## Background
Contractors who fertilise and sow for farms lose days when fields are too wet or steep for a tractor. They buy from dealers, who want a farm drone that spreads granules and that two people can run from a field's edge. The maker builds light agricultural machines. It has machining, welding, sheet and tube work, plastics, a light-metal foundry and electronics assembly, and can buy composites, forgings, springs, rubber, textiles and plating.

## Goals
- Carry 40 kg of granules. Urea, at about 0.76 kg a litre, should pour in without raking.
- Spread at least 50 kg of urea a minute, with a metered dose.
- Hover for 5 minutes at full load.
- Give peak thrust of at least 1.6 times the take-off weight, for gusts.
- Let the same aircraft fly a spray tank later, changed in the field without tools.
- Let batteries be changed by hand without tools, none heavier than 8 kg.

## Constraints
- 2,000 a year.
- Works cost below 7,000 euros with one set of batteries.
- 51.5 kg empty, with batteries.
- 48 V supply, to suit the dealers' chargers; 16 kW rated power.
- Rotors turn within a cleared pad 2.8 m square. For transport it must go into 1.7 m square without tools.
- It lands fully loaded on all its feet with twice its weight.
- It works in rain and corrosive fertiliser dust, and is hosed down daily.

---

## Thrust from a 2.8 m pad

My parts add up to an estimated 54.8 kg empty. I size for 95.5 kg at take-off, which leaves 0.7 kg for a hopper that still has to grow. The parts alone are already over the mass limit, and I come back to it below.

Disc area decides the hovering power. On a 2.8 m pad, six rotors in a ring can be about 0.95 m across and sweep 4.3 m². Four could be almost 1.4 m. I take four bought folding propellers of 1,194 mm, which sweep 4.5 m² with two motors and two arms fewer. The price is that a quadcopter can't stay level if one rotor stops. So the flight board holds it below 10 m and 8 m/s, and cuts the other rotors within 0.2 s. Until then they can push an empty aircraft by another 135 × 9.81 / 54.8 × 0.2 = 4.8 m/s over some 2 m, and from 10 m it falls for 1.4 s: 2 + 12.8 × 1.4 = 20 m. While it flies, its boundary keeps it twice as far, 40 m, from people, the crew included. The cut is to be tested.

I estimate 45 kgf a rotor at 3,000 rpm and 23 N m, still to be tested. Four give 180 kgf, or 1.9 times the weight. Hovering at full load takes 23.9 kgf each, so about 2,190 rpm, 12.2 N m and 2.8 kW. A geared motor would be lighter but adds an oil-filled box in the dust, so I use direct-drive outrunners of 78 rpm a volt. They give 0.122 N m an ampere: 13 N m rated at 106 A, and 24 N m at 200 A for 30 seconds. The hovering margin is only 6%, on an estimate: the windings' heat has to be measured at full load, and a larger stator ordered if they run too hot.

Each motor turns on two 6003 bearings, whose static rating of about 3 kN is well above the 441 N of peak thrust. But their centres lie only 21 mm apart, so the propeller's bending moment on them, and their life, must still be worked out. At 3,750 rpm a 260 g blade pulls on its pivot with about 10 kN (its centre of mass lies near 250 mm). The 10 mm bolt stands between two 5 mm plates, where bending is worse than shear: 5,000 N × 6.9 mm = 34 N m, or 350 MPa on 98 mm³. So it is of 420 stainless steel and ordered hardened: annealed, that steel yields at about as much.

Each motor is rolled 3 degrees about its arm. At hover this adds 234 N × sin 3° × 0.89 m = 11 N m of yaw to the rotor's own 12 N m.

## Arms that need not fold

With the blades folded inward by hand, the bumpers set the size: about 1.43 m square. Arm hinges would add play and weight for nothing, so the arms are bolted on.

Drawn aluminium tube would be cheaper, but adds some 0.2 kg an arm to an aircraft that is too heavy. So the arms are bought carbon-fibre tubes, 45 x 2 mm, with an outer glass ply that keeps the carbon off the aluminium it would corrode. At the socket's mouth, 531 mm from the motor, peak thrust bends a tube with 234 N m, or 84 MPa on 2,780 mm³. I order them with 70 GPa lengthwise, as stiff as aluminium. Their first bending mode then lies near 1,200 rpm (62 N/mm over the 595 mm from the frame, under about 4 kg). That is below the slowest hover, at about 1,660 rpm, but every run-up passes through it. A tube of 130 GPa would bring it above 1,600 rpm, almost onto the hover.

Each cast socket is held by eight M5 screws. The root moment of 262 N m puts about 1.0 kN on the lowest ones. The frame could be built up from folded plates, but every joint would need sealing. One A380 die casting gives the four stubs, the bosses and a closed room. A 2.5 mm belly plate shuts it and is also its tension flange: 441 N × 700 mm / 86 mm = 3.6 kN a stub, shared by eight screws.

## Granules in, metered and thrown

The spreader is a module with its own legs, so that a tank can replace it whole. Four unevenly placed cones locate the aircraft on it one way round, two toggle latches hold it, and one plug connects it. The load's centre lies about 76 mm ahead of the latches, and the module bears against the belly up to 111 mm behind them. At 1.9 g a loaded module of about 55 kg so pulls on each latch with 1,025 N × 187 / 111 / 2 = 0.9 kN, against 3.2 kN.

A single filler in the middle would need a ring-shaped frame and would split the dry room. I put a filler neck on each side of the frame instead, and a ridge inside the hopper leads the load to two outlets. It encloses 60 litres, but at a slope of 30 degrees only about 46 run in by themselves. The hopper is rotomoulded in HDPE, 4 mm thick, because that gives a closed shape without seams. Its roof lies on two aluminium channels inside it, which hang from the module's rails by eight M6 bolts.

A sliding gate would be cheaper, but its flow changes with damp and filling height. A screw doses by counted turns. Mine is 50 mm across with a 22 mm core, 40 mm lead and 4 mm flight, and moves 57 cm³ a turn. Two at 900 rpm, four fifths full, pass 82 litres or 62 kg of urea a minute. Their gear motors give 1 N m rated and 2.5 peak; the torque in damp urea has to be measured.

Behind each screw an upright vaned disc of 144 mm turns at 3,000 rpm. Throwing 0.52 kg/s takes 0.52 × 314 × 0.072² = 0.85 N m, and its motor is rated at 1. The vanes' air drag comes on top and is to be measured; at 50 kg a minute the throw takes only 0.68.

The legs are 30 x 1.5 mm tube. A landing at twice the weight puts 468 N on each. At the rear leg, up to 312 mm from the rail's mouth, that makes 146 N m or 160 MPa, against about 240 at yield. Cross ties keep the feet from splaying.

## Packs, leads and a dry room

At 16 kW the supply carries 333 A. Two 13-cell packs of 962 Wh share it, which also keeps each to about 7 kg; one pack would weigh nearly twice that. They slide up out of the rear bay once a turn button is swung aside.

Four 25 mm² leads run in a duct between the packs to the power board under the deck. From there, leads go to a plug in each arm's root that mates as the arm is bolted on. Each controller lies on its motor mount, in the rotor's wash. The flight board stands on rubber dampers under the dome, and the spreader board is in the nose. Rotors, packs, nose and module each have their own CAN bus, so that one fault leaves the others working. Foam gaskets seal the room. A membrane vent in the belly lets the barometer read outside air but passes vapour, so the boards are coated.

Whoever fills or folds the aircraft has their hands near rotors and discs, and disarming by radio leaves the packs live. So a red key stands on the deck, inside the left handle. Each pack gives current only while the key closes its loop, and pulling it out cuts both. That takes 20 N, some 200 times the key's weight, so flight can't shake it out. The loops are separate: if one breaks, the other pack must carry the hover's 280 A to a landing. Its plug takes 300 A; its cells, fuse and protection board have yet to be specified for that.

## Making and assembling 2,000

At this volume moulds pay for guards, housings and discs. They need draft, even walls and gates off the sealing faces. Die castings are machined only at seats, bores and holes. Motor mounts, rails and saddles are cut from extrusions, so their detail runs lengthwise. Flat plates are cut by laser, gaskets by steel-rule die.

Motors and arms are built aside. Nose, bay and boards go onto the frame while its belly is open, then the arms, then the belly plate. The module is built separately and latched on; propellers come last. An arm comes off with eight screws. Reaching the power board takes forty, which is the price of a belly that carries load.

## Against the brief

- **Payload, 40 kg:** met by volume, as 60 litres hold 45.6 kg of urea. Pouring without raking is missed: 46 litres are 35 kg, and the rest has to be pushed inward. The necks and the hopper beneath them must grow longer until 40 / 0.76 = 53 litres run in, at some extra weight.
- **Spreading rate:** 62 kg a minute by calculation, against 50, metered by counted turns; the screws' filling, which sets both rate and dose, is to be tested.
- **Hover:** 11.2 kW at the shafts and a fifth for losses make 13.4 kW. Four fifths of 1.92 kWh last 6.9 minutes. To be tested, before the cells shrink: 1.4 kWh would last just 5.
- **Thrust:** 1.9 times the weight against 1.6, to be tested with the propellers and with packs nearly run down.
- **Change of module:** met on this side, with two latches and a plug. The aircraft has no legs of its own, so the tank must bring some.
- **Batteries:** met, about 7 kg each against 8, no tools.
- **Empty mass:** missed, 54.8 kg estimated against 51.5. Cutting the 12 kg of cells from 1.92 kWh to the 13.4 × 5 / 60 / 0.8 = 1.4 kWh that 5 minutes need would save 3.3 kg and only just reach the limit. That waits for the hover test. The module must shed what the bigger hopper adds, and the cells' peak current and the cost have to be checked.
- **48 V and 16 kW:** the voltage is met. Hovering takes 13.4 kW by calculation and spreading adds about 1 kW; to be tested.
- **Pad and transport:** met, 2.46 x 2.44 m turning against 2.8, and 1.43 m folded against 1.7.
- **Landing:** 160 MPa with the load shared evenly; to be tested. A landing on two feet would make 320 MPa and bend a leg. The brief doesn't ask for it; whether the buyer wants thicker tube for it is an open question.
- **Rain, dust and hosing:** to be tested. The motors are open to the air, so their windings are ordered resin-coated and their bearings sealed. Root screws, circlips and ball plungers are still of blackened steel, which rusts: they must become stainless or zinc-flake coated.
- **Cost:** not costed. Bought parts, making and assembly have to be priced against the 7,000 euros before release. Four rotors and moulded housings serve it; composite arms add to it.

Three more weak spots remain. The arms' fatigue life at the root pins is untested, and a rig has to prove it with the composite tubes, and measure their first bending mode. The discs turn only 53 mm above flat ground, so the pad must be free of stones. The spreader board keeps them stopped until the terrain radar reads 1.5 m, when the feet are 1 m up, and whenever it reads nothing. There is no stop button: the motors are disarmed by radio, and on the ground the flight board stops them once the link has been lost for a second. The key protects only while it is out, so whoever fills or folds the aircraft has to carry it.

Still open:

- **Holding up release:** the tests of the arms and of the rotors' cut, the motors' heat and bearing life, the packs' ratings, the rusting parts and the cost.
- **Holding up the moulds:** longer necks and hopper, smaller cells and a lighter module, which the model that follows doesn't have yet.
- **For the buyer to decide:** whether the legs get thicker tube, for a landing on two feet.

design.py (build123d, millimetres) builds the pieces and their assembly, and ends with product, the parts list, where each made piece names the folder of its shop programs. Its other words: bodies: what moves as one, the first standing still; joins: how the copies of a body hold; joints: a tree, each at 0 in the pose drawn; stops: copies that meet at the end of a range; followers: pushed along until they touch; cables: drawn only; order: each copy with the way it comes from, and how far; show: about six seconds of the product at work; bends: pressed aside as the other moves; carries: the load of its use; yearly: how many are made in a year; spec: the ratings, loads, sizes and flows of such a product; drives: what moves each axis; tools: tool points with their payload; balances: it walks, flies, swims or balances. Part 1 of 5:

FILE: design.py
"""Farm quadcopter with its granule spreader: a flight platform latched on a hopper module with two screw feeders."""
import functools
import math
from typing import NamedTuple

from build123d import *


# ---------------------------------------------------------------- skeleton (+x is forward)
AXIS_Z = 595  # arm axes above the floor
ARM_ANGLE, ARM_Y, ARM_REACH = 40, 100, 822  # an arm runs from (0, ARM_Y) at this angle to x, as far as its motor
POD_ROLL = 3  # each pod is rolled about its arm, so that its thrust helps to yaw
CORNERS = [(1, -1), (1, 1), (-1, 1), (-1, -1)]  # front right, front left, rear left, rear right
SIDES = (-1, 1)  # right, left
BLADE_HEADINGS = (-10, -55, -92, -40)
DRAFT, FINE_DRAFT, WALL = 1, 0.5, 2.5
FOAM_T, PAD_T, GASKET, STOP_D = 1.5, 1.2, 1, 6.6  # foam and thermal pad as cut, the gap that they are squeezed to, the stops that set it
SLOPE, FINE_SLOPE = math.tan(math.radians(DRAFT)), math.tan(math.radians(FINE_DRAFT))
SHUT_OFF = 4  # lean of the faces on which a mould's halves close on each other
EDGE_BREAK = 0.3  # brushed off the cut edges that a hand meets
STOCK = 0.5  # left on a casting's machined faces
PCB, PCB_CORNER = 1.6, 3

# ---------------------------------------------------------------- frame (z = 0 on the arm axes)
FRAME_H, FRAME_X, FRAME_Y = 43, 120, 192  # half sizes: depth, length between the end flats, width at the waist
FRAME_WALL, FRAME_END_WALL = 3, 7
STUB_HALF, STUB_END = 42, 227  # the frame's four stubs, along their arms
DECK_RIB_Y, DECK_RIB_H = 112, 18
BELLY_T, BELLY_EDGE, BELLY_COLUMN, BELLY_BAND = 2.5, 6.8, 10.4, 16
# The belly plate is the frame's tension flange. At 45 kgf a rotor a stub pulls on it with 3.6 kN: 0.6 kN at most on each of its eight screws, which grip with 0.9.
BELLY_ROWS, BELLY_END_Y = (122, 146, 170, 194), 58  # screws along each wall of a stub, and in the end walls
PANEL_U, PANEL_L, PANEL_H, PANEL_T = 157, 112, 54, 3
PANEL_LAND = 1  # the square foot of the edge, which takes the gate
AERIAL_U = 196
KEY_AT, KEY_D, KEY_H, KEY_PLUG = (0, 128), 20, 14, (10, 9)  # the plug's diameter and depth
GNSS_D, GNSS_H, RADIO_D, RADIO_H = 25, 54, 17, 84
DOME_ROWS = [(0, 124, 186, 30), (28, 122, 184, 30), (62, 44, 110, 12)]  # height, length, width, corner
DOME_FLANGE = (128, 214)
HANDLE_Y, HANDLE_W, HANDLE_FOOT = 172, 22, 4
HANDLE_ARCH = [(86, 42), (36, 73)]  # shoulder and crown
HANDLE_BAR, HANDLE_TOE = 17, 22
POWER_BOARD, POWER_POSTS, POWER_POST_H = (130, 160), (57, 72), 24
FLIGHT_BOARD, FLIGHT_POSTS, DAMPER_D, DAMPER_H = (76, 106), (32, 47), 8, 8
DECK_LEAD_Y = 66
CATCH_X, CATCH_Y, CATCH_REACH, CATCH_W, CATCH_T, CATCH_SHOULDER = -98, 18, 59, 30, 8, (8, 10)  # y from its pack's middle
CATCH_HUB, CATCH_PEG, CATCH_LIFT, CATCH_SWING = 36, 6, 1, 90
DETENT_R, DETENT_SINK, PLUNGER_BACK = 13, 4.3, 0.3
BALL_PLUNGER_D = 8  # thread, M
BALL_PLUNGER_L = 16  # body length, without the nose
BALL_PLUNGER_NOSE = 4.5  # ball diameter
BALL_PLUNGER_S = 1.5  # stroke; the nose stands out as far
BALL_PLUNGER_SLOT = 1.2  # screwdriver slot's width; 0 with a hexagon socket
BALL_PLUNGER_HEX = 0  # hexagon socket across flats; 0 with a slot
BALL_PLUNGER_DEEP = 1.5  # depth of the slot or socket
PLUG_X, PLUG_SIZE, PLUG_SCREWS = 90, (36, 44, 28), [(0, side * 17) for side in SIDES]
BREATHER_D, BREATHER_L, BREATHER_BORE = 32, 10, 24  # the thread of the membrane vent, M32 x 1.5 to IEC 60423
BREATHER_HEAD, BREATHER_NUT = (36, 14), (41, 7)  # across flats, height
BREATHER_SLOTS, MEMBRANE_T = (7, 14, 4), 0.5  # floor, width and height of the air slots over the membrane

# ---------------------------------------------------------------- nose
NOSE_X, NOSE_HALF, NOSE_FLOOR, NOSE_WALL, NOSE_RIM = 305, 58, -39, 3, 13
NOSE_TOP = FRAME_H - GASKET
NOSE_BACK = FRAME_X - (FRAME_H + NOSE_TOP) * SLOPE
NOSE_SCREWS = [(x, side * (NOSE_HALF + 6.5)) for x in (135, 222, 296) for side in SIDES]
HUMP_X, HUMP_SIZE = 160, (72, 100, 22)
CANOPY_RIDGE = [(70, 112), (200, 86), (338, 52)]
CANOPY_FOOT = FRAME_H + WALL
CANOPY_HEM = [(68, 120), (70.5, 110.5), (128, 66), (160, 70), (200, 73), (236, 60), (246, CANOPY_FOOT)]
CANOPY_HALF, CANOPY_TIP, CANOPY_LEAN, CANOPY_EDGE = 70, 42, 25, 10
CANOPY_POSTS = {CANOPY_FOOT: [(234, -30), (234, 30), (284, 0)], FRAME_H + HUMP_SIZE[2]: [(138, 0)]}  # by the height that they stand on
SPREADER_BOARD, SPREADER_BOARD_X, SPREADER_POSTS, SPREADER_POST_H = (110, 76), 210, (49, 32), 9
RADAR_R, RADAR_W, RADAR_REACH, RADAR_Z, RADAR_WIRE = 46, 200, 52, -4, 5
BRACKET_T, BRACKET_R, BRACKET_Z, BRACKET_WEB = 2, 3, -104, (294, 332)
BRACKET_CHEEK = [(351, -69), (345, -54), (305, -46), (284, -6), (160, -6), (160, -34), (215, -51), (242, -72)]
BRACKET_SLOT = (278, -67, 52, 14)  # x, z, length, width
CAMERA_W, CAMERA_SIDE = 70, [(-18, 0), (16, 0), (36, 30), (18, 42), (-18, 25)]
TERRAIN_SIZE = (30, 64, 14)

# ---------------------------------------------------------------- batteries (z = 0 under the pack)
PACK_X, PACK_Y, PACK_Z = -224, 71, -217
PACK_L, PACK_W, PACK_H, PACK_T, PACK_R = 172, 112, 242, 1.2, 3
PACK_SEAM, PACK_LIP, PACK_PLAY = 0.4, 14, 0.5
GUARD_X, GUARD_H, GUARD_DROP, GUARD_LEAD = (58, 68), 30, 7, 5  # a corner guard's foot and top begin at these x
GUARD_SCREWS = [(70, side * 30) for side in SIDES]
PACK_VENTS = [(66, 12, 4), (48, 6, 4), (30, 10, 6)]  # column's x, width, rows
VENT_TOP, VENT_PITCH, VENT_H = 112, 15, 9
CELLS, CELL_BOARD, CELL_PAD, CELL_NIP = (160, 100, 215), (110, 70, 14), 6, 0.8
CUSHION_H, CUSHION_NIP, CUSHION_Z = 12, 2, (126, 200)
HEAD_Z, HEAD_H, HEAD_BACK, HEAD_FRONT = 229, 33, -119, 91
HEAD_HUMP_Y, HEAD_HUMP = 30, (118, 40, 24)
GRIP_X, GRIP_Y, GRIP_ARCH, GRIP_BAR, GRIP_TOE = -2, -22, [(72, 28), (60, 38)], 12, 18
GRIP_BOSS = 10
CONNECTOR_X, CONNECTOR = -101, (20, 50)
BAY_TOP, BAY_FLOOR, BAY_HALF, BAY_WALL = PACK_Z + HEAD_Z, -88, 139, 3
BAY_BACK, BAY_FRONT = PACK_X + HEAD_BACK, -FRAME_X + (FRAME_H + BAY_TOP) * SLOPE
DUCT_Y, DUCT_BACK, DUCT_LEADS_Z, BAY_RIB, BAY_RAMP = 12.8, -292, (5, -24), 3.4, (8, 24)
BAY_FIXINGS, BAY_WASHER = [(25, 1), (25, -16), (99, 1)], (15, 5.3, 1)  # y and z, beside the walls that carry the packs; ISO 7093 M5
PACK_WIRE, ARM_WIRE, PHASE_WIRE, SIGNAL_WIRE, SIGNAL_DROP = 10, 8, 6.5, 3, 8  # 25, 16 and 10 mm2 over their silicone
DUCT_LANE = PACK_WIRE / 2 + 0.6

# ---------------------------------------------------------------- arms (x along the arm; a pod's origin lies on the motor's axis)
TUBE_D, TUBE_WALL, TUBE_SEAT = 45, 2, 45.2
SOCKET_FLANGE, SOCKET_T, SOCKET_NOSE, SOCKET_CONE, SOCKET_L, SOCKET_D = (88, 90), 6, (80, 59), 44, 64, 56
SOCKET_PIN, SOCKET_STEP, ROOT_HOLE, ROOT_RECESS = 54, 4, 22, (43, 1.5)
RECEPTACLE_D, RECEPTACLE_L, RECEPTACLE_SEAT, RECEPTACLE_SCREW = 37, 18, 6.5, 15
ARM_PLUG_END, ARM_POLE = 66, 7.5
ROOT_SCREWS = [(side * 35, z) for side in SIDES for z in (-33, -11, 11, 33)]
MOUNT_START, MOUNT_END, MOUNT_HALF, MOUNT_CHEEK = -218, 40, 33, 3.5
MOUNT_DECK, MOUNT_KEEL, MOUNT_LOW, MOUNT_TOP, MOUNT_R = 25, -28, 36, 57, 25.5
MOUNT_RAMP, MOUNT_EASE = (-66, -45), 12
MOUNT_WINDOW, MOUNT_WINDOW_Z = (-174, -80), 10  # between collar and motor block the tube lies bare
MOUNT_PANEL = (-4, 13, 72, 8, 0.8)  # the recess under the lug bolts: x, z, length, width, depth
MOUNT_BOLTS, MOUNT_LEAD_X, BUNG_X = (-66, 4), -201, -100
TUBE_START = STUB_END + SOCKET_STEP - ARM_REACH
ESC_X, ESC_L, ESC_W, ESC_H, ESC_FIN, ESC_DRAFT = -146, 143, 58.6, 29, 3, 1.5
ESC_SCREWS, ESC_SCREW_Z, ESC_BOSS, PHASE_Y, PHASE_Z = (-192, -118), 31, 5, (-8, 0, 8), 40
PHASE_NOTCH, PHASE_PLUG = [(17, 0), (14, 21)], (-7, 9)  # half of the notch in the cover's end; the plug's ends, from that end
ESC_BOARD, ESC_BOARD_X, ESC_POSTS, ESC_NOTCH = (108, 52), -133, (50, 17.5), (7.5, 2.6)  # the notches' half length and depth
ESC_SPACER = (6, 3.2, GASKET)  # outside, bore, height: the board's screws seat on these, which set the thermal pad's squeeze
LENS_X, LENS_SIZE = -202, (24, 50, 7)
BUMPER_H, BUMPER_W, BUMPER_L, BUMPER_Z, BUMPER_WINDOW = 117, 72, 39, 6, (88, 48)
SCOOP, SCOOP_R, CHIN = 9, 170, (52, 20, 24, 1)
CAP_L, CAP_SCREWS = 34, [(side * 15, 21) for side in SIDES]
EYE_DROP, EYE_R, EYE_BORE, EYE_W, EYE_FOOT = 46, 27, 24, 26, 4  # spray-bar bracket
EYE_WEB = 2

# ---------------------------------------------------------------- rotor motors (z = 0 under the base)
MOTOR_Z, MOTOR_D, BASE_T = 66, 146, 4
LUG_L, LUG_H, LUG_T, LUG_BOLT_X, LUG_BOLT_Z = 68, 31, 8, 24, 44
LUG_Y = MOUNT_HALF - MOUNT_CHEEK - 0.05
VENT_R, VENT_D, BASE_GATE = 52, 22, (14, 3)
BEARING_BORE, BEARING_D, BEARING_W, BEARING_LAND = 17, 35, 10, 22.8  # 6003
BEARING_GAP = 11
BEARING_TOP = BASE_T + 2 * BEARING_W + BEARING_GAP
CLIP_GROOVE, CLIP_T = 37, 1.5  # DIN 472 35 x 1.5
STATOR_D, STATOR_H, STATOR_BORE, STATOR_Z, STATOR_SLOTS, COIL = 136, 27, 44, 12, 36, 4
RING_BORE, RING_Z, MAGNETS, AIR_GAP = 142, 7.5, 42, 0.5
BELL_Z, BELL_T, BELL_TOP, BELL_BOSS, BELL_SPIGOT, BELL_HUB, BELL_ROOT = 47, 4, 57, 66, 4, 22.5, 4
SHAFT_HEAD, SHAFT_PRESS, SHAFT_POST, BELL_BORE = 22, 18.04, 16, 18
HUB_SCREWS = [(x * 12, y * 22) for x, y in CORNERS]

# ---------------------------------------------------------------- propellers, 47 x 18 inch
PROP_R, PIVOT_R, PIVOT_D = 597, 56, 10
CLAMP_T, CLAMP_END, ROOT_D, ROOT_T, SLIP_T, SLIP_D = 5, 17, 46, 13.5, 1, 30
CLAMP_GAP = ROOT_T + 2 * SLIP_T
BLADE_Z = BELL_TOP + CLAMP_T + CLAMP_GAP / 2
BLADE_LAND = 1
# from the pivot: distance, leading edge, trailing edge, pitch angle, thickness, rise, share of the thickness above the chord
# The rise lets the spin's pull balance the lift's bending. With 4.6% camber a rotor lifts 45 kgf at 3000 rpm and 23 N m.
BLADE_ROWS = [(9, 19, -19, 0, 12.5, 0, 0.5), (35, 20, -21, 1, 12.5, 0.5, 0.5), (70, 26, -35, 13, 11, 2, 0.6), (115, 36, -56, 20, 9.5, 3, 0.9),
              (170, 38, -62, 18, 8.5, 5, 1.1), (250, 34, -54, 13.5, 7, 7, 1.2), (340, 28, -44, 10.5, 5.5, 10, 1.25), (430, 21, -35, 8.5, 4.5, 12.5, 1.25),
              (490, 15, -30, 7.5, 3.5, 14.5, 1.25), (522, 7, -27, 7, 2.5, 15.5, 1.2), (PROP_R - PIVOT_R, -6, -24, 7, 2, 16, 1)]
BLADE_FOLD = (-131, 143)  # where the blade meets the lower and the upper clamp

# ---------------------------------------------------------------- module frame and legs (z = 0 on the floor)
BEAM, BEAM_WALL, BEAM_X = 30, 2, 50
REST_X, REST_L = -92, 38  # behind the centre of mass of the platform with its packs, so that it stands unlatched
RAIL, RAIL_Y, RAIL_BACK, RAIL_FRONT = 38, 173, -136, 215
RAIL_Z = AXIS_Z - FRAME_H - GASKET - BELLY_T - BEAM - RAIL / 2
RAIL_BOLT, LEG_TAIL = 150, 35
HANGER_X, HANGER_BAR, HANGER_ENDS = (REST_X, -BEAM_X, BEAM_X, 100), (44, 12, 2), (-102, 180)
CONE_D, CONE_H, CONE_Y = 16, 16, (-145, 120)  # uneven, so that the platform seats one way round only
LEG_D, LEG_WALL, LEG_BEND, LEG_SEAT, TRACK = 30, 1.5, 60, 30.4, 325
ARCH_X, ARCH_Z, ARCH_BOLT, ARCH_GAP = 68, 272, 32, 8
FRONT_LEG = [(262, RAIL_Z), (574, 136), (501, LEG_D / 2), (321, LEG_D / 2), (158, ARCH_Z)]  # hip, knee, toe, heel, arch
REAR_LEG = [(-186, RAIL_Z), (-507, 122), (-442, LEG_D / 2), (-252, LEG_D / 2), (-14, ARCH_Z)]
SADDLE_L, SADDLE_R = 88, 18
TIE_Z, TIE_D, TIE_WALL, TIE_SEAT, TIE_WASHER = 225, 12, 1.5, 3, 18  # the cross ties that keep the legs from splaying
LATCH_Z, LATCH_SCREW, LATCH_LEVER, LATCH_W, LATCH_T = -25, (23, 36), 68, 30, 2
LATCH_PIVOT, LATCH_PIN, BAIL_PIVOT, BAIL_PIN, BAIL_REACH, BAIL_W, WIRE = 12.4, 5, (-10, 10.4), 8, 38, 66, 5
KEEPER_L, KEEPER_T = 45, 4

# ---------------------------------------------------------------- hopper
NUT_HEAD = 1.5
HOPPER_WALL, HOPPER_EDGE = 4, 10
HOPPER_TOP = RAIL_Z - RAIL / 2 - NUT_HEAD
HOPPER_BACK, HOPPER_BROW, HOPPER_NOSE, HOPPER_HEEL = -114, 222, (295, 358), 372
HOPPER_FLOOR, HOPPER_FLOOR_X, HOPPER_FLOOR_Y = 241, (-8, 182), (78, 255)
HOPPER_RIDGE = (36, 278)
LEVEL_X, LEVEL_Z, JUNCTION_X, JUNCTION = 80, 257, 140, (44, 28, 20)
CLIP_Z, CLIP_OFF, CLIP_LANE, DISC_WIRE = 392, 6, 4, 6
HOPPER_LEDGE, HOPPER_CREASE, HOPPER_CHINE, HOPPER_SHOULDER, HOPPER_DECK = 276, (300, 286), (422, 368), 442, 200
HOPPER_CHEEK_X, HOPPER_CHEEK_ANGLE = 177, 26
NECK_FRONT, NECK_Y, NECK_TOP = 104, (222, 570), 500
CHANNEL_X, CHANNEL_HALF, CHANNEL_LEAN = 240, 16, 12  # the cable's way down the front
SPOUT, SPOUT_Z = (108, 85), 208
LID_SKIRT, LID_H, LID_INSET, LID_PLAY = 10, 19, 22, 1.3
LID_BAIL_IN, LID_BAIL_Z, LID_WIRE = 24, 485, 3  # a bail at each end of the lid

# ---------------------------------------------------------------- feeders (origin on the screw's axis, under the spout)
FEEDER_X, FEEDER_Y, FEEDER_Z = 76, 170, 125
TROUGH_HALF, TROUGH_WALL, TROUGH_ROOT, COLLAR_H = 58, 3, 1, 23
TROUGH_R, OUTLET_R = 26, 27  # the way of the granules only widens
LEDGE_Z = SPOUT_Z - FEEDER_Z
COLLAR_Y = SPOUT[1] / 2 + 0.9 + TROUGH_WALL
SPOUT_BOLT_X, SPOUT_BOLT_Z = 38, 12
BARREL_END = -131
DRIVE_FLANGE = [(0, -38), (30, -37), (45, -30), (46, 74)]  # half of its outline
DRIVE_BOLTS = [(side * y, z) for side in SIDES for y, z in ((38.5, -22), (40.5, 16))]
DRIVE_PLATE_T, CASE_L, CASE_W, CASE_H, CASE_Z, CASE_SEAM, CASE_STEP = 8, 68, 64, 100, 19, 32, 0.8
SMALL_SHAFT, SMALL_FLAT, SMALL_PCD, SEAL_D, SEAL_W = 8, 7, 34, 22, 7
GEARMOTOR_D, GEARMOTOR_L, GEARMOTOR_SHAFT = 42, 58, 32
AUGER_D, AUGER_CORE, AUGER_LEAD, AUGER_FLIGHT, AUGER_L, AUGER_HUB, AUGER_X = 50, 22, 40, 4, 174, 16, 52
FLIGHT_END_DEPTH = 8
KNURL_D, KNURL_L, TIP_PIN, TIP_DEPTH, BUSH_D, BUSH_L = 14, 28, 30, 18, 10, 9
# Each disc stands outboard of its screw and is fed on its falling side: the fan opens from straight down to level, outward.
DISC_Y, DISC_R, DISC_X, DISC_T, VANE_H, VANES, DISC_HUB = 44, 72, -171, 3, 27, 6, 14
HOOD_R, HOOD_END, HOOD_BOSSES = 80, -176, (20, 110, 200)
BACK_T, DISC_MOTOR_D, DISC_MOTOR_L = 3, 60, 70
BAND_X, BAND_W, BAND_T, BAND_EAR = -67, 12, 4, 52
SLEEVE_R = OUTLET_R + TROUGH_WALL + WALL
SHROUD_FOOT = SLEEVE_R + 4

# ---------------------------------------------------------------- where the leads end on the boards, from each board's middle
PACK_LANDS, ARM_LANDS = [(-34, 13, 186), (-10, 42, 202)], [(14, 62, 66), (38, 62, 74)]  # plus, minus: x, y, heading of the lug
PACK_SIGNAL, ARM_SIGNAL, KEY_SIGNAL = (-54, 42), (54, 54), (0, 72)
TERMINAL_D, TERMINAL_H, TERMINAL_HOLE = 14, 9, 9
PACK_LUG, ARM_LUG, LUG_PALM = (14, 27, 9), (12, 24, 7.5), 2  # width, reach, barrel
NOSE_FEED, DISC_FEED = (56, -5), (57, 32)
FLIGHT_FEED, COAX, RADIO_AT, RADIO_SOCKET = (0, 47), (18, 47), (-20, 29), (6, 7)  # the radio's own socket, from its middle
SPREADER_FEED, SENSOR_FEED = (-46, 10), (46, 8)
ESC_FEED, ESC_BUS, ESC_PHASES, ESC_PHASE_Y = (-46, 6), (-42, 18), (-29, -10, 9), 7

# ---------------------------------------------------------------- fasteners
PITCH = {3: 0.5, 4: 0.7, 5: 0.8, 6: 1, 8: 1.25, BREATHER_D: 1.5}
CLEAR = {3: 3.4, 4: 4.5, 5: 5.5, 6: 6.6, 8: 9}
HEADS = {"ISO4762": {3: (5.5, 3), 4: (7, 4), 5: (8.5, 5), 6: (10, 6), 8: (13, 8)}, "ISO7380": {3: (5.7, 1.65), 4: (7.6, 2.2), 5: (9.5, 2.75), 6: (10.5, 3.3), 8: (14, 4.4)},
         "ISO10642": {4: (8.96, 2.48), 5: (11.2, 3.1)}, "TAPPING": {2.9: (5.5, 2.4), 3.5: (6.6, 2.9), 4.2: (8, 3.5)}, "ISO4026": {5: (5, 0)}}
NUTS = {4: (7, 3.2, 5), 5: (8, 4.7, 6.2), 6: (10, 5.2, 7), 8: (13, 6.8, 9.2)}  # ISO 10511: across flats, hexagon, height
CLINCH_HOLE = 5.4  # for M4
ON_BASE = (Align.CENTER, Align.CENTER, Align.MIN)
CUT, COMMON = Mode.SUBTRACT, Mode.INTERSECT


# ================================================================ planes, sketches and features
def tan(degrees):
    return math.tan(math.radians(degrees))


def polar(radius, degrees):
    return radius * math.cos(math.radians(degrees)), radius * math.sin(math.radians(degrees))


def four(x, y):
    return [(sx * x, sy * y) for sx, sy in CORNERS]


def mirrored(half):
    """A whole outline from its right half."""
    return half + [(-x, y) for x, y in half[::-1] if x]


def on_line(a, b, height):
    """The point of the line through a and b that lies at this height."""
    return a[0] + (b[0] - a[0]) * (height - a[1]) / (b[1] - a[1]), height


def on_arm(along, across=0):
    """A place on the front left arm, in the frame's plan."""
    c, s = polar(1, ARM_ANGLE)
    return along * c - across * s, ARM_Y + along * s + across * c


def level(z):
    return Plane.XY.offset(z)


def upright(origin, heading, lean=0):
    """A wall's plane: it faces the heading, looks upward by lean, and its y runs up."""
    c, s = polar(1, heading)
    return Plane(origin, x_dir=(-s, c, 0), z_dir=(c, s, tan(lean)))


def outline(plane, points, radius=0, inset=0):
    with BuildSketch(plane) as sketch:
        turn = sum(a[0] * b[1] - a[1] * b[0] for a, b in zip(points, points[1:] + points[:1]))
        Polygon(*(points if turn > 0 else points[::-1]), align=None)
        if inset:
            offset(amount=-inset, kind=Kind.INTERSECTION)
        if radius:
            fillet(sketch.vertices(), radius)
    return sketch.sketch


def oblong(plane, length, width, radius=0, at=((0, 0),)):
    with BuildSketch(plane) as sketch:
        with Locations(*at):
            RectangleRounded(length, width, radius) if radius else Rectangle(length, width)
    return sketch.sketch


def rounds(plane, diameter, at=((0, 0),)):
    with BuildSketch(plane) as sketch:
        with Locations(*at):
            Circle(diameter / 2)
    return sketch.sketch


def pad(sketch, height, draft=0, mode=Mode.ADD):
    """Extrudes a sketch to either side of its plane; with draft it narrows away from the plane."""
    if not draft:
        return extrude(sketch, height, mode=mode)
    solids = []
    for face in sketch.faces():
        plane = Plane(face.center(), z_dir=face.normal_at())
        solid = Solid.extrude_taper(plane.to_local_coords(face), (0, 0, abs(height)), draft)
        solids.append(plane.from_local_coords(solid if height > 0 else solid.mirror(Plane.XY)))
    return add(solids, mode=mode)


def tub(plane, length, width, radius, height, wall=WALL, draft=DRAFT, at=((0, 0),)):
    """A drafted shell whose open rim lies in the plane."""
    pad(oblong(plane, length, width, radius, at), height, draft)
    pad(oblong(plane, length - 2 * wall, width - 2 * wall, radius - wall, at), height - math.copysign(wall, height), draft, CUT)


def inside_corners(part):
    """The edges in which two faces meet in a notch."""
    normals = {}
    for face in part.faces():
        for edge in face.edges():
            normals.setdefault(edge, []).append(face.normal_at(edge @ 0.5))
    return ShapeList(edge for edge, pair in normals.items() if pair[0].cross(pair[-1]).dot(edge % 0.5) < -0.1)


def turned(profile, mode=Mode.ADD):
    """Revolves a profile of (diameter, z) about z."""
    revolve(outline(Plane.XZ, [(d / 2, z) for d, z in profile]), Axis.Z, mode=mode)


class Holes(NamedTuple):
    """A pattern of holes that enter through a plane. It places their screws and nuts too."""
    plane: Plane
    points: list
    d: float
    depth: float
    tapped: bool = False
    blind: bool = False
    sink: float = 0

    def places(self, lift=0):
        return [self.plane.location * Pos(x, y, lift) for x, y in self.points]

    def behind(self, depth):
        return [place * Rot(180, 0, 0) for place in self.places(-depth)]

    def through(self, thickness, d=None):
        """The clearance holes of the piece that lies on these."""
        return Holes(self.plane.offset(thickness), self.points, d or (CLEAR[self.d] if self.tapped else self.d), thickness)

    @property
    def core(self):
        return self.d - PITCH[self.d] if self.tapped else self.d

    @property
    def drilled(self):
        return self.depth + 3 * PITCH[self.d] if self.tapped and self.blind else self.depth


def drill(*patterns):
    for holes in patterns:
        radius, core = holes.d / 2, holes.core / 2
        mouth = [(holes.sink / 2, 0.5), (holes.sink / 2, 0), (radius, radius - holes.sink / 2)] if holes.sink else [(radius, 0.5)]
        if holes.blind:
            pilot = [(core, -holes.depth), (core, -holes.drilled)] if holes.tapped else []
            end = [(radius, -holes.depth), *pilot, (0, -holes.drilled - 0.6 * core)]
        else:
            end = [(radius, -holes.depth - 0.5), (0, -holes.depth - 0.5)]
        bit = Solid.revolve(outline(Plane.XZ, [(0, 0.5), *mouth, *end]).face(), 360, Axis.Z)
        add([bit.moved(place) for place in holes.places()], mode=CUT)


# ================================================================ places of the sub-assemblies
FRAME = Pos(0, 0, AXIS_Z)
HEADINGS = [math.degrees(math.atan2(sy * tan(ARM_ANGLE), sx)) for sx, sy in CORNERS]
HANDS = [sx * sy for sx, sy in CORNERS]  # 1: the rotor turns anticlockwise, seen from above
STUBS = [Location((0, sy * ARM_Y, 0), (0, 0, heading)) for (_, sy), heading in zip(CORNERS, HEADINGS)]
SOCKETS = [FRAME * stub * Pos(STUB_END, 0, 0) * Rot(0, 90, 0) for stub in STUBS]
PODS = [FRAME * stub * Pos(ARM_REACH, 0, 0) * Rot(hand * POD_ROLL, 0, 0) for stub, hand in zip(STUBS, HANDS)]
MOTORS = [pod * Pos(0, 0, MOTOR_Z) for pod in PODS]
ROTORS = [motor * Rot(0, 0, blades - heading) for motor, blades, heading in zip(MOTORS, BLADE_HEADINGS, HEADINGS)]
BLADES = [rotor * Rot(0, 0, turn) * Pos(PIVOT_R, 0, BLADE_Z) for rotor in ROTORS for turn in (0, 180)]
PACKS = [FRAME * Pos(PACK_X, side * PACK_Y, PACK_Z) for side in SIDES]
FEEDERS = [Pos(FEEDER_X, side * FEEDER_Y, FEEDER_Z) for side in SIDES]
TURNS = [Rot(0, 0, 180), Rot(0, 0, 0)]  # bring a piece of the left side to the right, or leave it
NECK_X, NECK_L, NECK_W = (HOPPER_BACK + NECK_FRONT) / 2, NECK_FRONT - HOPPER_BACK, NECK_Y[1] - NECK_Y[0]
LIDS = [Pos(NECK_X, 0, NECK_TOP) * turn * Pos(0, sum(NECK_Y) / 2, 0) for turn in TURNS]
LID_BAIL_Y = NECK_W / 2 - LID_BAIL_IN
LID_BAILS = [lid * turn * Pos(0, LID_BAIL_Y, LID_BAIL_Z - NECK_TOP) for lid in LIDS for turn in TURNS]  # inner, outer

# ================================================================ hole patterns
LEAN = FRAME_H * SLOPE  # how far the frame's walls have drawn in at half height
FRONT_WALL, REAR_WALL = upright((FRAME_X - LEAN, 0, 0), 0, DRAFT), upright((LEAN - FRAME_X, 0, 0), 180, DRAFT)
WAISTS = [upright((0, side * (FRAME_Y - LEAN), 0), side * 90, DRAFT) for side in SIDES]
STUB_ENDS = [Plane(stub * upright((STUB_END, 0, 0), 0).location) for stub in STUBS]
STUB_SIDES = [Plane(stub * upright((PANEL_U, hand * (STUB_HALF - LEAN), 0), hand * 90, DRAFT).location) for stub, hand in zip(STUBS, HANDS)]
LATCHES = [FRAME * waist.location * Pos(0, LATCH_Z, 0) * Rot(0, 0, -90) for waist in WAISTS]


def under(z):
    return Plane((0, 0, z), x_dir=(1, 0, 0), z_dir=(0, 0, -1))


DECK, DECK_BOSS = level(FRAME_H), 7
CATCH_Z = PACK_Z + HEAD_Z + HEAD_H + CATCH_LIFT
ROOT_TAPS = [Holes(end, ROOT_SCREWS, 5, FRAME_END_WALL + 6, True) for end in STUB_ENDS]
RECEPTACLE_TAPS = [Holes(end, [(side * RECEPTACLE_SCREW, 0) for side in SIDES], 3, FRAME_END_WALL + 1, True) for end in STUB_ENDS]
PANEL_SCREWS = four(PANEL_L / 2 - 8, PANEL_H / 2 - 13)
PANEL_TAPS = [Holes(side, PANEL_SCREWS, 3, FRAME_WALL, True) for side in STUB_SIDES]
BELLY_QUARTER = [(FRAME_X - BELLY_EDGE, BELLY_END_Y), (LATCH_SCREW[0], FRAME_Y - BELLY_EDGE), *[on_arm(u, side * (STUB_HALF - BELLY_EDGE)) for u in BELLY_ROWS for side in SIDES]]
BELLY_TAPS = Holes(under(-FRAME_H - GASKET), [place for screw in BELLY_QUARTER for place in four(*screw)], 5, 11, True, True)
DOME_TAPS = Holes(DECK, four(22, DOME_FLANGE[1] / 2 - 7), 4, DECK_BOSS, True)
HANDLE_SCREW = HANDLE_ARCH[0][0] + HANDLE_TOE / 2
HANDLE_TAPS = Holes(DECK, four(HANDLE_SCREW, HANDLE_Y - HANDLE_W / 2), 5, DECK_BOSS, True)
DAMPER_TAPS = Holes(DECK, four(*FLIGHT_POSTS), 3, DECK_BOSS, True)
AERIAL_TAPS = Holes(DECK, four(*on_arm(AERIAL_U)), 8, DECK_BOSS, True)
KEY_TAP = Holes(DECK, [KEY_AT], 8, DECK_BOSS, True)
CATCH_TAP = Holes(level(CATCH_Z), [(CATCH_X, side * PACK_Y + CATCH_Y) for side in SIDES], 6, CATCH_Z - FRAME_H + DECK_BOSS, True)
DETENTS = Holes(CATCH_TAP.plane, [(x + u, y + v) for x, y in CATCH_TAP.points for u, v in ((-DETENT_R, 0), (0, DETENT_R))], 2, 2, blind=True, sink=DETENT_SINK)  # shut, open
POWER_TAPS = Holes(under(FRAME_H - POWER_POST_H), four(*POWER_POSTS), 4, 10, True, True)
NOSE_BOLTS = Holes(FRONT_WALL, four(36, 21), CLEAR[5], FRAME_WALL)
NOSE_LEAD = Holes(FRONT_WALL, [(0, 0)], 22, FRAME_WALL)
NOSE_PASSAGE = NOSE_LEAD.through(NOSE_WALL)._replace(depth=NOSE_WALL + FRAME_WALL)
BAY_BOLTS = Holes(REAR_WALL, [(side * y, z) for side in SIDES for y, z in BAY_FIXINGS], CLEAR[5], FRAME_WALL)
BAY_LEADS = Holes(REAR_WALL, [(0, z) for z in DUCT_LEADS_Z], 25, FRAME_WALL)  # plus, minus
BAY_WIRES = {PACK_WIRE: [(side * DUCT_LANE, 0) for side in SIDES], SIGNAL_WIRE: [(0, -SIGNAL_DROP)]}
LATCH_BOLTS = [Holes(waist, [(side * LATCH_SCREW[0], LATCH_Z + LATCH_SCREW[1]) for side in SIDES], 5, 12, True) for waist in WAISTS]
DECK_LEADS = Holes(DECK, [(0, side * DECK_LEAD_Y) for side in SIDES], 20, WALL)
DECK_HOLES = [BELLY_TAPS, DOME_TAPS, HANDLE_TAPS, DAMPER_TAPS, AERIAL_TAPS, CATCH_TAP, DETENTS, POWER_TAPS, DECK_LEADS, KEY_TAP]
WALL_HOLES = [*ROOT_TAPS, *RECEPTACLE_TAPS, *PANEL_TAPS, *LATCH_BOLTS, NOSE_BOLTS, NOSE_LEAD, BAY_BOLTS, BAY_LEADS, *[Holes(end, [(0, 0)], ROOT_HOLE, FRAME_END_WALL + 2) for end in STUB_ENDS]]
BELLY_Z = -FRAME_H - GASKET - BELLY_T
CONE_BOLTS = Holes(level(BELLY_Z + BELLY_T), [(side * BEAM_X, y) for side in SIDES for y in CONE_Y], CLEAR[5], BELLY_T)
PLUG_BOLTS = Holes(level(BELLY_Z + BELLY_T), [(PLUG_X, y) for _, y in PLUG_SCREWS], CLEAR[4], BELLY_T)
BREATHER_PORT = Holes(level(BELLY_Z + BELLY_T), [(0, 0)], BREATHER_D + 0.2, BELLY_T)  # it faces down, between the cross beams

RADAR_WALL = upright((NOSE_X - (NOSE_TOP - RADAR_Z) * SLOPE, 0, RADAR_Z), 0, -DRAFT)
RADAR_BOLTS = Holes(RADAR_WALL, four(36, 18), CLEAR[4], NOSE_WALL)
RADAR_LEAD = Holes(RADAR_WALL, [(0, 0)], 12, NOSE_WALL)
CHEEK_Z, CHEEK_X = -18, (182, 262)
CHEEK_BOLTS = [Holes(upright((0, side * (NOSE_HALF - (NOSE_TOP - CHEEK_Z) * SLOPE), CHEEK_Z), side * 90, -DRAFT), [(-side * x, 0) for x in CHEEK_X], CLEAR[4], NOSE_WALL) for side in SIDES]
NOSE_HOLES = [NOSE_BOLTS.through(NOSE_WALL), NOSE_LEAD.through(NOSE_WALL), RADAR_BOLTS, RADAR_LEAD, *CHEEK_BOLTS]
SENSOR_X, SENSOR_LEAD_X, SENSOR_LANE, SENSOR_SCREWS = sum(BRACKET_WEB) / 2, 276, 3, [(0, side * 26) for side in SIDES]
SENSOR_LEADS = Holes(under(NOSE_FLOOR), [(SENSOR_LEAD_X, 0)], 14, NOSE_WALL)

HEAD_HALF = PACK_W / 2 + 0.2 + WALL
HEAD_SCREWS = [Holes(upright((0, side * (HEAD_HALF - 6 * FINE_SLOPE), HEAD_Z + 6), side * 90, FINE_DRAFT), [(-60, 0), (0, 0), (60, 0)], CLEAR[4], WALL) for side in SIDES]
HEAD_NUTS = [(x, HEAD_SCREWS[0].plane.origin.Z) for x, _ in HEAD_SCREWS[0].points]
GRIP_SCREWS = [(GRIP_X + side * (GRIP_ARCH[0][0] + GRIP_TOE / 2), GRIP_Y + HANDLE_W / 2) for side in SIDES]
CONNECTOR_SCREWS = [(0, side * 18) for side in SIDES]

SOCKET_PIN_HOLE = Holes(upright((0, SOCKET_D / 2, SOCKET_PIN), 90), [(0, 0)], 6, SOCKET_D)
SOCKET_HOLES = [Holes(level(SOCKET_T), [(z, y) for y, z in ROOT_SCREWS], CLEAR[5], SOCKET_T), SOCKET_PIN_HOLE]
KEEL_BOLTS = Holes(under(MOUNT_KEEL), [(x, 0) for x in MOUNT_BOLTS], CLEAR[5], MOUNT_DECK - MOUNT_KEEL)
ARM_LEAD = Holes(level(MOUNT_DECK), [(MOUNT_LEAD_X, 0)], 25, 11)
LUG_BOLTS = [Holes(upright((0, side * MOUNT_HALF, LUG_BOLT_Z), side * 90), [(-LUG_BOLT_X, 0), (LUG_BOLT_X, 0)], 8.4, MOUNT_CHEEK) for side in SIDES]
LUG_TAPS = [Holes(upright((0, side * LUG_Y, LUG_BOLT_Z - MOTOR_Z), side * 90), LUG_BOLTS[0].points, 8, LUG_T + 1, True) for side in SIDES]
COVER_BOLTS = [Holes(upright((0, side * MOUNT_HALF, ESC_SCREW_Z), side * 90), [(-side * x, 0) for x in ESC_SCREWS], CLEAR[4], MOUNT_CHEEK) for side in SIDES]
COVER_Z = MOUNT_DECK + GASKET
COVER_END = upright((ESC_L / 2, 0, 0), 0)
COVER_HOLES = [Holes(upright((-ESC_X, side * ESC_W / 2, ESC_SCREW_Z - COVER_Z), side * 90), bolts.points, 4, ESC_BOSS + 0.5, True) for side, bolts in zip(SIDES, COVER_BOLTS)]
ESC_TAPS = Holes(level(MOUNT_DECK), [(ESC_BOARD_X + x, y) for x, y in four(*ESC_POSTS)], 3, 6.3, True, True)
CAP_TAPS = Holes(upright((MOUNT_END, 0, 0), 0), CAP_SCREWS, 3, 9, True, True)
MOUNT_HOLES = [KEEL_BOLTS, ARM_LEAD, *LUG_BOLTS, *COVER_BOLTS, ESC_TAPS, CAP_TAPS]
BUMPER = upright((MOUNT_END, 0, BUMPER_Z), 0).location
BUMPER_SCREWS = [(y, z - BUMPER_Z) for y, z in CAP_SCREWS]
HUB_TAPS = Holes(level(BELL_TOP), HUB_SCREWS, 5, 13, True)
POST_TOP = BELL_TOP + CLAMP_T + CLAMP_GAP
SHAFT_END = BASE_T + 0.5  # short of the lower bearing's face, so that the end screw clamps both inner rings and the bell
SHAFT_TAPS = [Holes(level(POST_TOP), [(0, 0)], 6, 13, True, True), Holes(under(SHAFT_END), [(0, 0)], 8, 16, True, True)]

HANGERS = [(x, side * RAIL_Y) for side in SIDES for x in HANGER_X]
HANGER_HOLES = Holes(level(HOPPER_TOP), HANGERS, 9, HOPPER_WALL)
BAR_HOLES = Holes(Plane.XY, [(x, 0) for x in HANGER_X], HANGER_HOLES.d, HANGER_BAR[2])
RAIL_CROSS = Holes(upright((0, RAIL / 2, 0), 90), [(-RAIL_BOLT, 0)], CLEAR[5], RAIL)
KEEPER_BOLTS = RAIL_CROSS._replace(points=[(-10, 0), (10, 0)])
RAIL_HOLES = [RAIL_CROSS, KEEPER_BOLTS, Holes(level(RAIL / 2), BAR_HOLES.points, CLEAR[6], RAIL)]
REST_HOLES = [Holes(plane, [(0, 0)], d, BEAM_WALL) for plane, d in ((level(BEAM / 2), 11), (under(-BEAM / 2), CLEAR[6]))]
BEAM_HOLES = [*[holes._replace(points=[(0, side * RAIL_Y) for side in SIDES]) for holes in REST_HOLES], Holes(level(BEAM / 2), [(0, y) for y in CONE_Y], CONE_D + 1, BEAM_WALL)]
SADDLE_BOLTS = Holes(level(SADDLE_R), [(-ARCH_BOLT, 0), (ARCH_BOLT, 0)], CLEAR[6], 2 * SADDLE_R)
SADDLES = [Pos(ARCH_X, 0, ARCH_Z) * turn * Pos(0, TRACK, 0) for turn in TURNS]
COLLAR_BOLTS = Holes(upright((0, COLLAR_Y + SPOUT_BOLT_Z * FINE_SLOPE, LEDGE_Z + SPOUT_BOLT_Z), 90), [(-SPOUT_BOLT_X, 0), (SPOUT_BOLT_X, 0)], CLEAR[5], 2 * (COLLAR_Y + SPOUT_BOLT_Z * FINE_SLOPE))
RIDGE_FOOT = (HOPPER_FLOOR_Y[0], HOPPER_FLOOR)
RIDGE_LEAN = math.degrees(math.atan2(HOPPER_RIDGE[0] - RIDGE_FOOT[0], HOPPER_RIDGE[1] - RIDGE_FOOT[1]))
LEVEL_PORTS = [Holes(upright((LEVEL_X, side * on_line(RIDGE_FOOT, HOPPER_RIDGE, LEVEL_Z)[0], LEVEL_Z), -side * 90, RIDGE_LEAN), [(0, 0)], 18, HOPPER_WALL) for side in SIDES]
JUNCTION_PORT = Holes(under(HOPPER_RIDGE[1]), [(JUNCTION_X, 0)], 12, HOPPER_WALL)
CLIP_PORT = Holes(upright((HOPPER_BACK, 0, CLIP_Z), 180), [(0, 0)], 6, HOPPER_WALL)
HOPPER_HOLES = [HANGER_HOLES, *LEVEL_PORTS, JUNCTION_PORT, CLIP_PORT, *[COLLAR_BOLTS._replace(plane=Plane(feeder * COLLAR_BOLTS.plane.location)) for feeder in FEEDERS],
                *[Holes(upright((x, 0, LID_BAIL_Z), heading), [(bail.position.Y, 0) for bail in LID_BAILS], LID_WIRE + 0.3, HOPPER_WALL) for x, heading in ((HOPPER_BACK, 180), (NECK_FRONT, 0))]]
FLANGE_BOLTS = Holes(upright((TROUGH_HALF, 0, 0), 0), DRIVE_BOLTS, CLEAR[4], TROUGH_WALL + 1)
TROUGH_HOLES = [COLLAR_BOLTS, FLANGE_BOLTS, Holes(FLANGE_BOLTS.plane, [(0, 0)], 14, TROUGH_WALL + 2)]
SMALL_BOLTS = [polar(SMALL_PCD / 2, 45 + 90 * k) for k in range(4)]
GEARMOTOR_BOLTS = Holes(under(0), SMALL_BOLTS, CLEAR[4], DRIVE_PLATE_T, sink=HEADS["ISO10642"][4][0])
AUGER_SET = Holes(upright((AUGER_CORE / 2, 0, -AUGER_HUB / 2), 0), [(0, 0)], 5, AUGER_CORE / 2 - 2, True)
BAND_GAP, BAND_LUG = 3, 8
BAND_BOLT = Holes(upright((BAND_GAP / 2 + BAND_LUG, 7 - BAND_EAR, BAND_W / 2), 0), [(0, 0)], CLEAR[5], BAND_LUG)
BAND_TAP = Holes(upright((-BAND_GAP / 2 - BAND_LUG, 7 - BAND_EAR, BAND_W / 2), 180), [(0, 0)], 5, BAND_LUG, True)
HOOD_SCREWS = [polar(HOOD_R + 1, angle) for angle in HOOD_BOSSES]


# ================================================================ frame and what stands on it
def frame_plan(z, inset=0, end=STUB_END, radius=4):
    """The X of the frame."""
    half, (c, s) = STUB_HALF - inset, polar(1, ARM_ANGLE)
    quarter = [on_arm((FRAME_X - inset - half * s) / c, -half), on_arm(end, -half), on_arm(end, half), on_arm((FRAME_Y - inset - ARM_Y - half * c) / s, half)]
    return outline(level(z), mirrored([(x, -y) for x, y in quarter[::-1]] + quarter), radius)

@functools.cache
def frame_casting():
    ceiling = FRAME_H - WALL
    with BuildPart() as casting:
        pad(frame_plan(-FRAME_H, end=STUB_END + 2 * LEAN + STOCK), 2 * FRAME_H, DRAFT)
        fillet(casting.edges().group_by(Axis.Z)[-1], 2)
        pad(frame_plan(-FRAME_H, FRAME_WALL, STUB_END - FRAME_END_WALL, 2), FRAME_H + ceiling, DRAFT, CUT)
        # columns for the belly screws, ribs and bosses under the deck
        pad(rounds(level(ceiling), BELLY_COLUMN, BELLY_TAPS.points), -FRAME_H - GASKET - ceiling, FINE_DRAFT)
        pad(oblong(level(ceiling), 2 * FRAME_X - 5, WALL, 0, [(0, side * DECK_RIB_Y) for side in SIDES]), -DECK_RIB_H, 1.5)
        for holes in (DOME_TAPS, HANDLE_TAPS, DAMPER_TAPS, AERIAL_TAPS, CATCH_TAP, KEY_TAP):
            pad(rounds(level(ceiling), holes.d + 7, holes.points), WALL - DECK_BOSS, 5)
        pad(rounds(level(ceiling), 9, POWER_TAPS.points), WALL - POWER_POST_H, 2)
        pad(rounds(DECK, CATCH_HUB, CATCH_TAP.points), CATCH_Z - FRAME_H, 5)
        flank = (CATCH_W + CATCH_PEG) / 2  # a peg stops each catch shut, and another open
        pad(rounds(DECK, CATCH_PEG, [(x + u, y + v) for x, y in CATCH_TAP.points for u, v in ((-DETENT_R, -flank), (flank, DETENT_R))]), CATCH_T, DRAFT)
    return casting.part


def make_frame():
    casting = frame_casting()
    with BuildPart() as frame:
        add(casting)
        for end in STUB_ENDS:  # milled square for the arm sockets
            pad(oblong(end, 3 * STUB_HALF, 3 * FRAME_H), 5, mode=CUT)
        drill(*DECK_HOLES, *WALL_HOLES)
    return frame.part


def belly_blank():
    with BuildSketch() as blank:
        add(frame_plan(0, end=STUB_END - 0.5))
        for d, points in ((CLEAR[4], PLUG_BOLTS.points), (CLEAR[5], BELLY_TAPS.points + CONE_BOLTS.points), (22, [(PLUG_X, 0)]), (BREATHER_PORT.d, BREATHER_PORT.points)):
            add(rounds(Plane.XY, d, points), mode=CUT)
    return blank.sketch


def make_belly_plate():
    with BuildPart() as plate:
        pad(belly_blank(), BELLY_T)
        chamfer([edge for face in plate.faces().filter_by(Axis.Z) for edge in face.outer_wire().edges()], EDGE_BREAK)
    return plate.part


def make_belly_gasket():
    with BuildPart() as gasket:
        pad(frame_plan(0, end=STUB_END), FOAM_T)
        pad(frame_plan(0, BELLY_BAND, STUB_END - BELLY_BAND), FOAM_T, mode=CUT)
        pad(rounds(Plane.XY, BELLY_COLUMN - 1, BELLY_TAPS.points), FOAM_T, mode=CUT)
    return gasket.part


def make_side_panel():
    """Guards the side of a stub against knocks."""
    with BuildPart() as panel:
        pad(oblong(Plane.XY, PANEL_L, PANEL_H, 10), PANEL_LAND)
        pad(oblong(level(PANEL_LAND), PANEL_L, PANEL_H, 10), PANEL_T - PANEL_LAND, 22)
        pad(oblong(level(PANEL_T), PANEL_L - 30, 3, 1), 1, 20)
        pad(rounds(Plane.XY, CLEAR[3], PANEL_SCREWS), PANEL_T, mode=CUT)
    return panel.part


def octagon(z, length, width, corner, inset=0):
    x, y = length / 2, width / 2
    return outline(level(z), mirrored([(x - corner, -y), (x, corner - y), (x, y - corner), (x - corner, y)]), 6 - inset, inset)


def make_dome():
    with BuildPart() as dome:
        pad(octagon(0, *DOME_FLANGE, 32), WALL, DRAFT)
        loft([octagon(*row) for row in DOME_ROWS], ruled=True)
        loft([octagon(z - drop, *plan, inset) for (z, *plan), drop, inset in zip(DOME_ROWS, (0, WALL / 2, WALL), (WALL, WALL, WALL / 3))], ruled=True, mode=CUT)
        fillet(inside_corners(dome.part), WALL / 2)
        pad(rounds(Plane.XY, STOP_D + 1, DOME_TAPS.points), -GASKET, 3)
        pad(rounds(level(-GASKET), CLEAR[4], DOME_TAPS.points), GASKET + WALL, mode=CUT)
    return dome.part


def make_dome_gasket():
    with BuildPart() as gasket:
        pad(octagon(0, *DOME_FLANGE, 32), FOAM_T)
        pad(octagon(*DOME_ROWS[0], 4), FOAM_T, mode=CUT)
        pad(rounds(Plane.XY, STOP_D + 1.3, DOME_TAPS.points), FOAM_T, mode=CUT)
    return gasket.part


def arch_handle(arch, bar, toe, screw):
    """An arch of channel section with two feet; y runs up, z across its width."""
    (half, shoulder), (crown, top) = arch
    band = mirrored([(half, -2 * bar), (half, shoulder), (crown, top)])
    with BuildPart() as handle:
        with BuildSketch() as side:
            add(outline(Plane.XY, band, bar + 3))
            add(oblong(Plane.XY, 2 * (half + toe), 2 * HANDLE_FOOT + HANDLE_W * FINE_SLOPE))
            add(outline(Plane.XY, band, 3, bar), mode=CUT)
            add(oblong(Plane.XY, 4 * half, 4 * bar, 0, [(0, -2 * bar - 1)]), mode=CUT)
        pad(side.sketch, HANDLE_W, FINE_DRAFT)
        with BuildSketch() as channel:
            add(outline(Plane.XY, band, bar, 3))
            add(outline(Plane.XY, band, 6, bar - 3), mode=CUT)
            add(oblong(Plane.XY, 4 * half, 4 * bar, 0, [(0, HANDLE_FOOT - 2 * bar)]), mode=CUT)
        pad(channel.sketch, HANDLE_W - 3, DRAFT, CUT)
        fillet(inside_corners(handle.part).filter_by_position(Axis.Y, 1, top), 1)
        split(bisect_by=Plane.XZ, keep=Keep.BOTTOM)
        drill(handle_holes(arch, toe, screw))
    return handle.part


def make_handle():
    return arch_handle(HANDLE_ARCH, HANDLE_BAR, HANDLE_TOE, 5)


def handle_holes(arch, toe, screw):
    return Holes(upright((0, HANDLE_FOOT, HANDLE_W / 2), 90), [(side * (arch[0][0] + toe / 2), 0) for side in SIDES], CLEAR[screw], HANDLE_FOOT)


CATCH_HOLES = [Holes(level(CATCH_T), [(0, 0)], CATCH_SHOULDER[0] + 0.1, CATCH_T), Holes(level(CATCH_T), [(-DETENT_R, 0)], 8, CATCH_T, True)]


def make_battery_catch():
    """A turn button that bears on one pack's head. Its ball plunger holds it shut against 7 N at the tip."""
    with BuildPart() as catch:
        with BuildSketch():
            Circle(CATCH_HUB / 2)
            add(oblong(Plane.XY, CATCH_REACH, CATCH_W, 6, [(-CATCH_REACH / 2, 0)]))
        extrude(amount=CATCH_T)
        drill(*CATCH_HOLES)
    return catch.part


def make_board(size, posts, hole):
    with BuildPart() as board:
        pad(oblong(Plane.XY, *size, PCB_CORNER), PCB)
        pad(rounds(Plane.XY, hole, four(*posts)), PCB, mode=CUT)
    return board.part


PACK_TERMINALS = [(x, side * y, side * heading) for side in SIDES for x, y, heading in PACK_LANDS]
ARM_TERMINALS = [(sx * x, sy * y, sy * (90 + sx * (heading - 90))) for sx, sy in CORNERS for x, y, heading in ARM_LANDS]


def make_power_board():
    return drilled(make_board(POWER_BOARD, POWER_POSTS, 4.3), Holes(level(PCB), [land[:2] for land in PACK_TERMINALS + ARM_TERMINALS], TERMINAL_HOLE, PCB))


def make_flight_board():
    return make_board(FLIGHT_BOARD, FLIGHT_POSTS, 3.2)


def make_spreader_board():
    return make_board(SPREADER_BOARD, SPREADER_POSTS, 3.2)


def controller_notch(side):
    """Three points of the arc that clears a boss of the cover."""
    x, y, (half, depth) = ESC_SCREWS[1] - ESC_BOARD_X, ESC_BOARD[1] / 2, ESC_NOTCH
    return [(x - half, side * y), (x, side * (y - depth)), (x + half, side * y)]


def make_controller_board():
    blank = make_board(ESC_BOARD, ESC_POSTS, 3.2)
    with BuildPart() as board:
        add(blank)
        for side in SIDES:
            with BuildSketch():
                with BuildLine():
                    arc = ThreePointArc(*controller_notch(side))
                    Line(arc @ 1, arc @ 0)
                make_face()
            extrude(amount=PCB, both=True, mode=CUT)
    return board.part


# ================================================================ nose
NOSE_L, NOSE_MID = NOSE_X - NOSE_BACK, [((NOSE_X + NOSE_BACK) / 2, 0)]
SPREADER_SCREWS = [(SPREADER_BOARD_X + x, y) for x, y in four(*SPREADER_POSTS)]
SPREADER_BOARD_Z = NOSE_FLOOR + NOSE_WALL + SPREADER_POST_H


def nose_rim(z):
    return oblong(level(z), NOSE_L, 2 * (NOSE_HALF + NOSE_RIM), 8, NOSE_MID)


@functools.cache
def nose_moulding():
    with BuildPart() as tray:
        pad(oblong(level(NOSE_TOP), 2 * NOSE_L, 4 * NOSE_HALF, 0, NOSE_MID), -NOSE_WALL)
        tub(level(NOSE_TOP), NOSE_L, 2 * NOSE_HALF, 8, NOSE_FLOOR - NOSE_TOP, NOSE_WALL, at=NOSE_MID)
        fillet(inside_corners(tray.part), NOSE_WALL / 2)
        pad(nose_rim(NOSE_TOP), NOSE_FLOOR - NOSE_TOP, DRAFT, COMMON)
        pad(rounds(level(NOSE_TOP), 7.5, NOSE_SCREWS), -10, DRAFT)
        pad(rounds(level(NOSE_TOP), STOP_D, NOSE_SCREWS), GASKET, 3)
        pad(rounds(DECK, 2.8, NOSE_SCREWS), -10 - GASKET, mode=CUT)
        pad(rounds(level(NOSE_FLOOR + NOSE_WALL), 6.5, SPREADER_SCREWS), SPREADER_POST_H, DRAFT)
        pad(rounds(level(SPREADER_BOARD_Z), 2.4, SPREADER_SCREWS), -SPREADER_POST_H, mode=CUT)
        pad(rounds(level(NOSE_FLOOR), SENSOR_LEADS.d, SENSOR_LEADS.points), NOSE_WALL, mode=CUT)
    return tray.part


def drilled(blank, *patterns):
    with BuildPart() as piece:
        add(blank)
        drill(*patterns)
    return piece.part


def make_nose_tray():
    return drilled(nose_moulding(), *NOSE_HOLES)


def make_nose_gasket():
    with BuildPart() as gasket:
        pad(nose_rim(0), FOAM_T)
        pad(oblong(Plane.XY, NOSE_L - 10, 2 * NOSE_HALF - 6, 5, NOSE_MID), FOAM_T, mode=CUT)
        pad(rounds(Plane.XY, STOP_D + 0.3, NOSE_SCREWS), FOAM_T, mode=CUT)
    return gasket.part


def make_nose_lid():
    length, width, height = HUMP_SIZE
    with BuildPart() as lid:
        pad(nose_rim(0), WALL, 3)
        tub(Plane.XY, length, width, 12, height, draft=8, at=[(HUMP_X, 0)])
        fillet(inside_corners(lid.part), WALL / 2)
        for points in (NOSE_SCREWS, *CANOPY_POSTS.values()):
            pad(rounds(Plane.XY, 3.8, points), height, mode=CUT)
    return lid.part


@functools.cache
def canopy_body(inset=0):
    """The wedge that the canopy is cut from; it reaches on below its hem and behind its open end."""
    rear, middle, tip = CANOPY_RIDGE
    low = CANOPY_FOOT - 30
    behind = on_line(rear, middle, rear[1] + 6)
    with BuildPart() as body:
        extrude(outline(Plane.XZ, [(behind[0], low), behind, middle, tip, (tip[0] + 14, low)], 0, inset), 2 * CANOPY_HALF, both=True)
        taper = math.degrees(math.atan2(CANOPY_HALF - CANOPY_TIP, tip[0] - CANOPY_HEM[-1][0]))
        for side in SIDES:
            for heading in (90, 90 - taper):
                split(bisect_by=upright((CANOPY_HEM[-1][0] + 16, side * CANOPY_HALF, CANOPY_FOOT), side * heading, CANOPY_LEAN).offset(-inset), keep=Keep.BOTTOM)
        fillet(body.edges(), CANOPY_EDGE - inset)
    return body.part


def below_hem(lift=0):
    """All that lies under the canopy's lower edge, seen from the side."""
    hem = [(x, z + lift) for x, z in CANOPY_HEM]
    return outline(Plane.XZ, [(0, -50), (0, hem[0][1]), *hem, (2 * NOSE_X, hem[-1][1]), (2 * NOSE_X, -50)])


def make_canopy():
    skin, middle, room = canopy_body(), canopy_body(WALL / 2), canopy_body(WALL)
    with BuildPart() as canopy:
        add(skin)
        add(room, mode=CUT)
        extrude(below_hem(), 2 * CANOPY_HALF, both=True, mode=CUT)
        for z, posts in CANOPY_POSTS.items():
            with BuildPart():
                pad(rounds(level(z + 50), 8, posts), -50, FINE_DRAFT)
                add(middle, mode=COMMON)
            with BuildPart(mode=CUT):
                pad(rounds(level(z), 2.9, posts), 40, FINE_DRAFT)
                add(room, mode=COMMON)
    return canopy.part


BRACKET_HALF = NOSE_HALF - (NOSE_TOP - BRACKET_Z) * SLOPE + BRACKET_T  # over the cheeks, at the web
BRACKET_NECK = BRACKET_Z + 9


def bracket_cheek():
    rear, front = BRACKET_WEB
    x, z, length, width = BRACKET_SLOT
    with BuildSketch() as cheek:
        add(outline(Plane.XY, [(rear, BRACKET_NECK), (rear, BRACKET_Z - 9), (front, BRACKET_Z - 9), (front, BRACKET_NECK), *BRACKET_CHEEK], 4))
        with Locations((x, z)):
            SlotOverall(length, width, mode=CUT)
        add(rounds(Plane.XY, CLEAR[4] + 0.3, [(x, CHEEK_Z) for x in CHEEK_X]), mode=CUT)
    return cheek.sketch
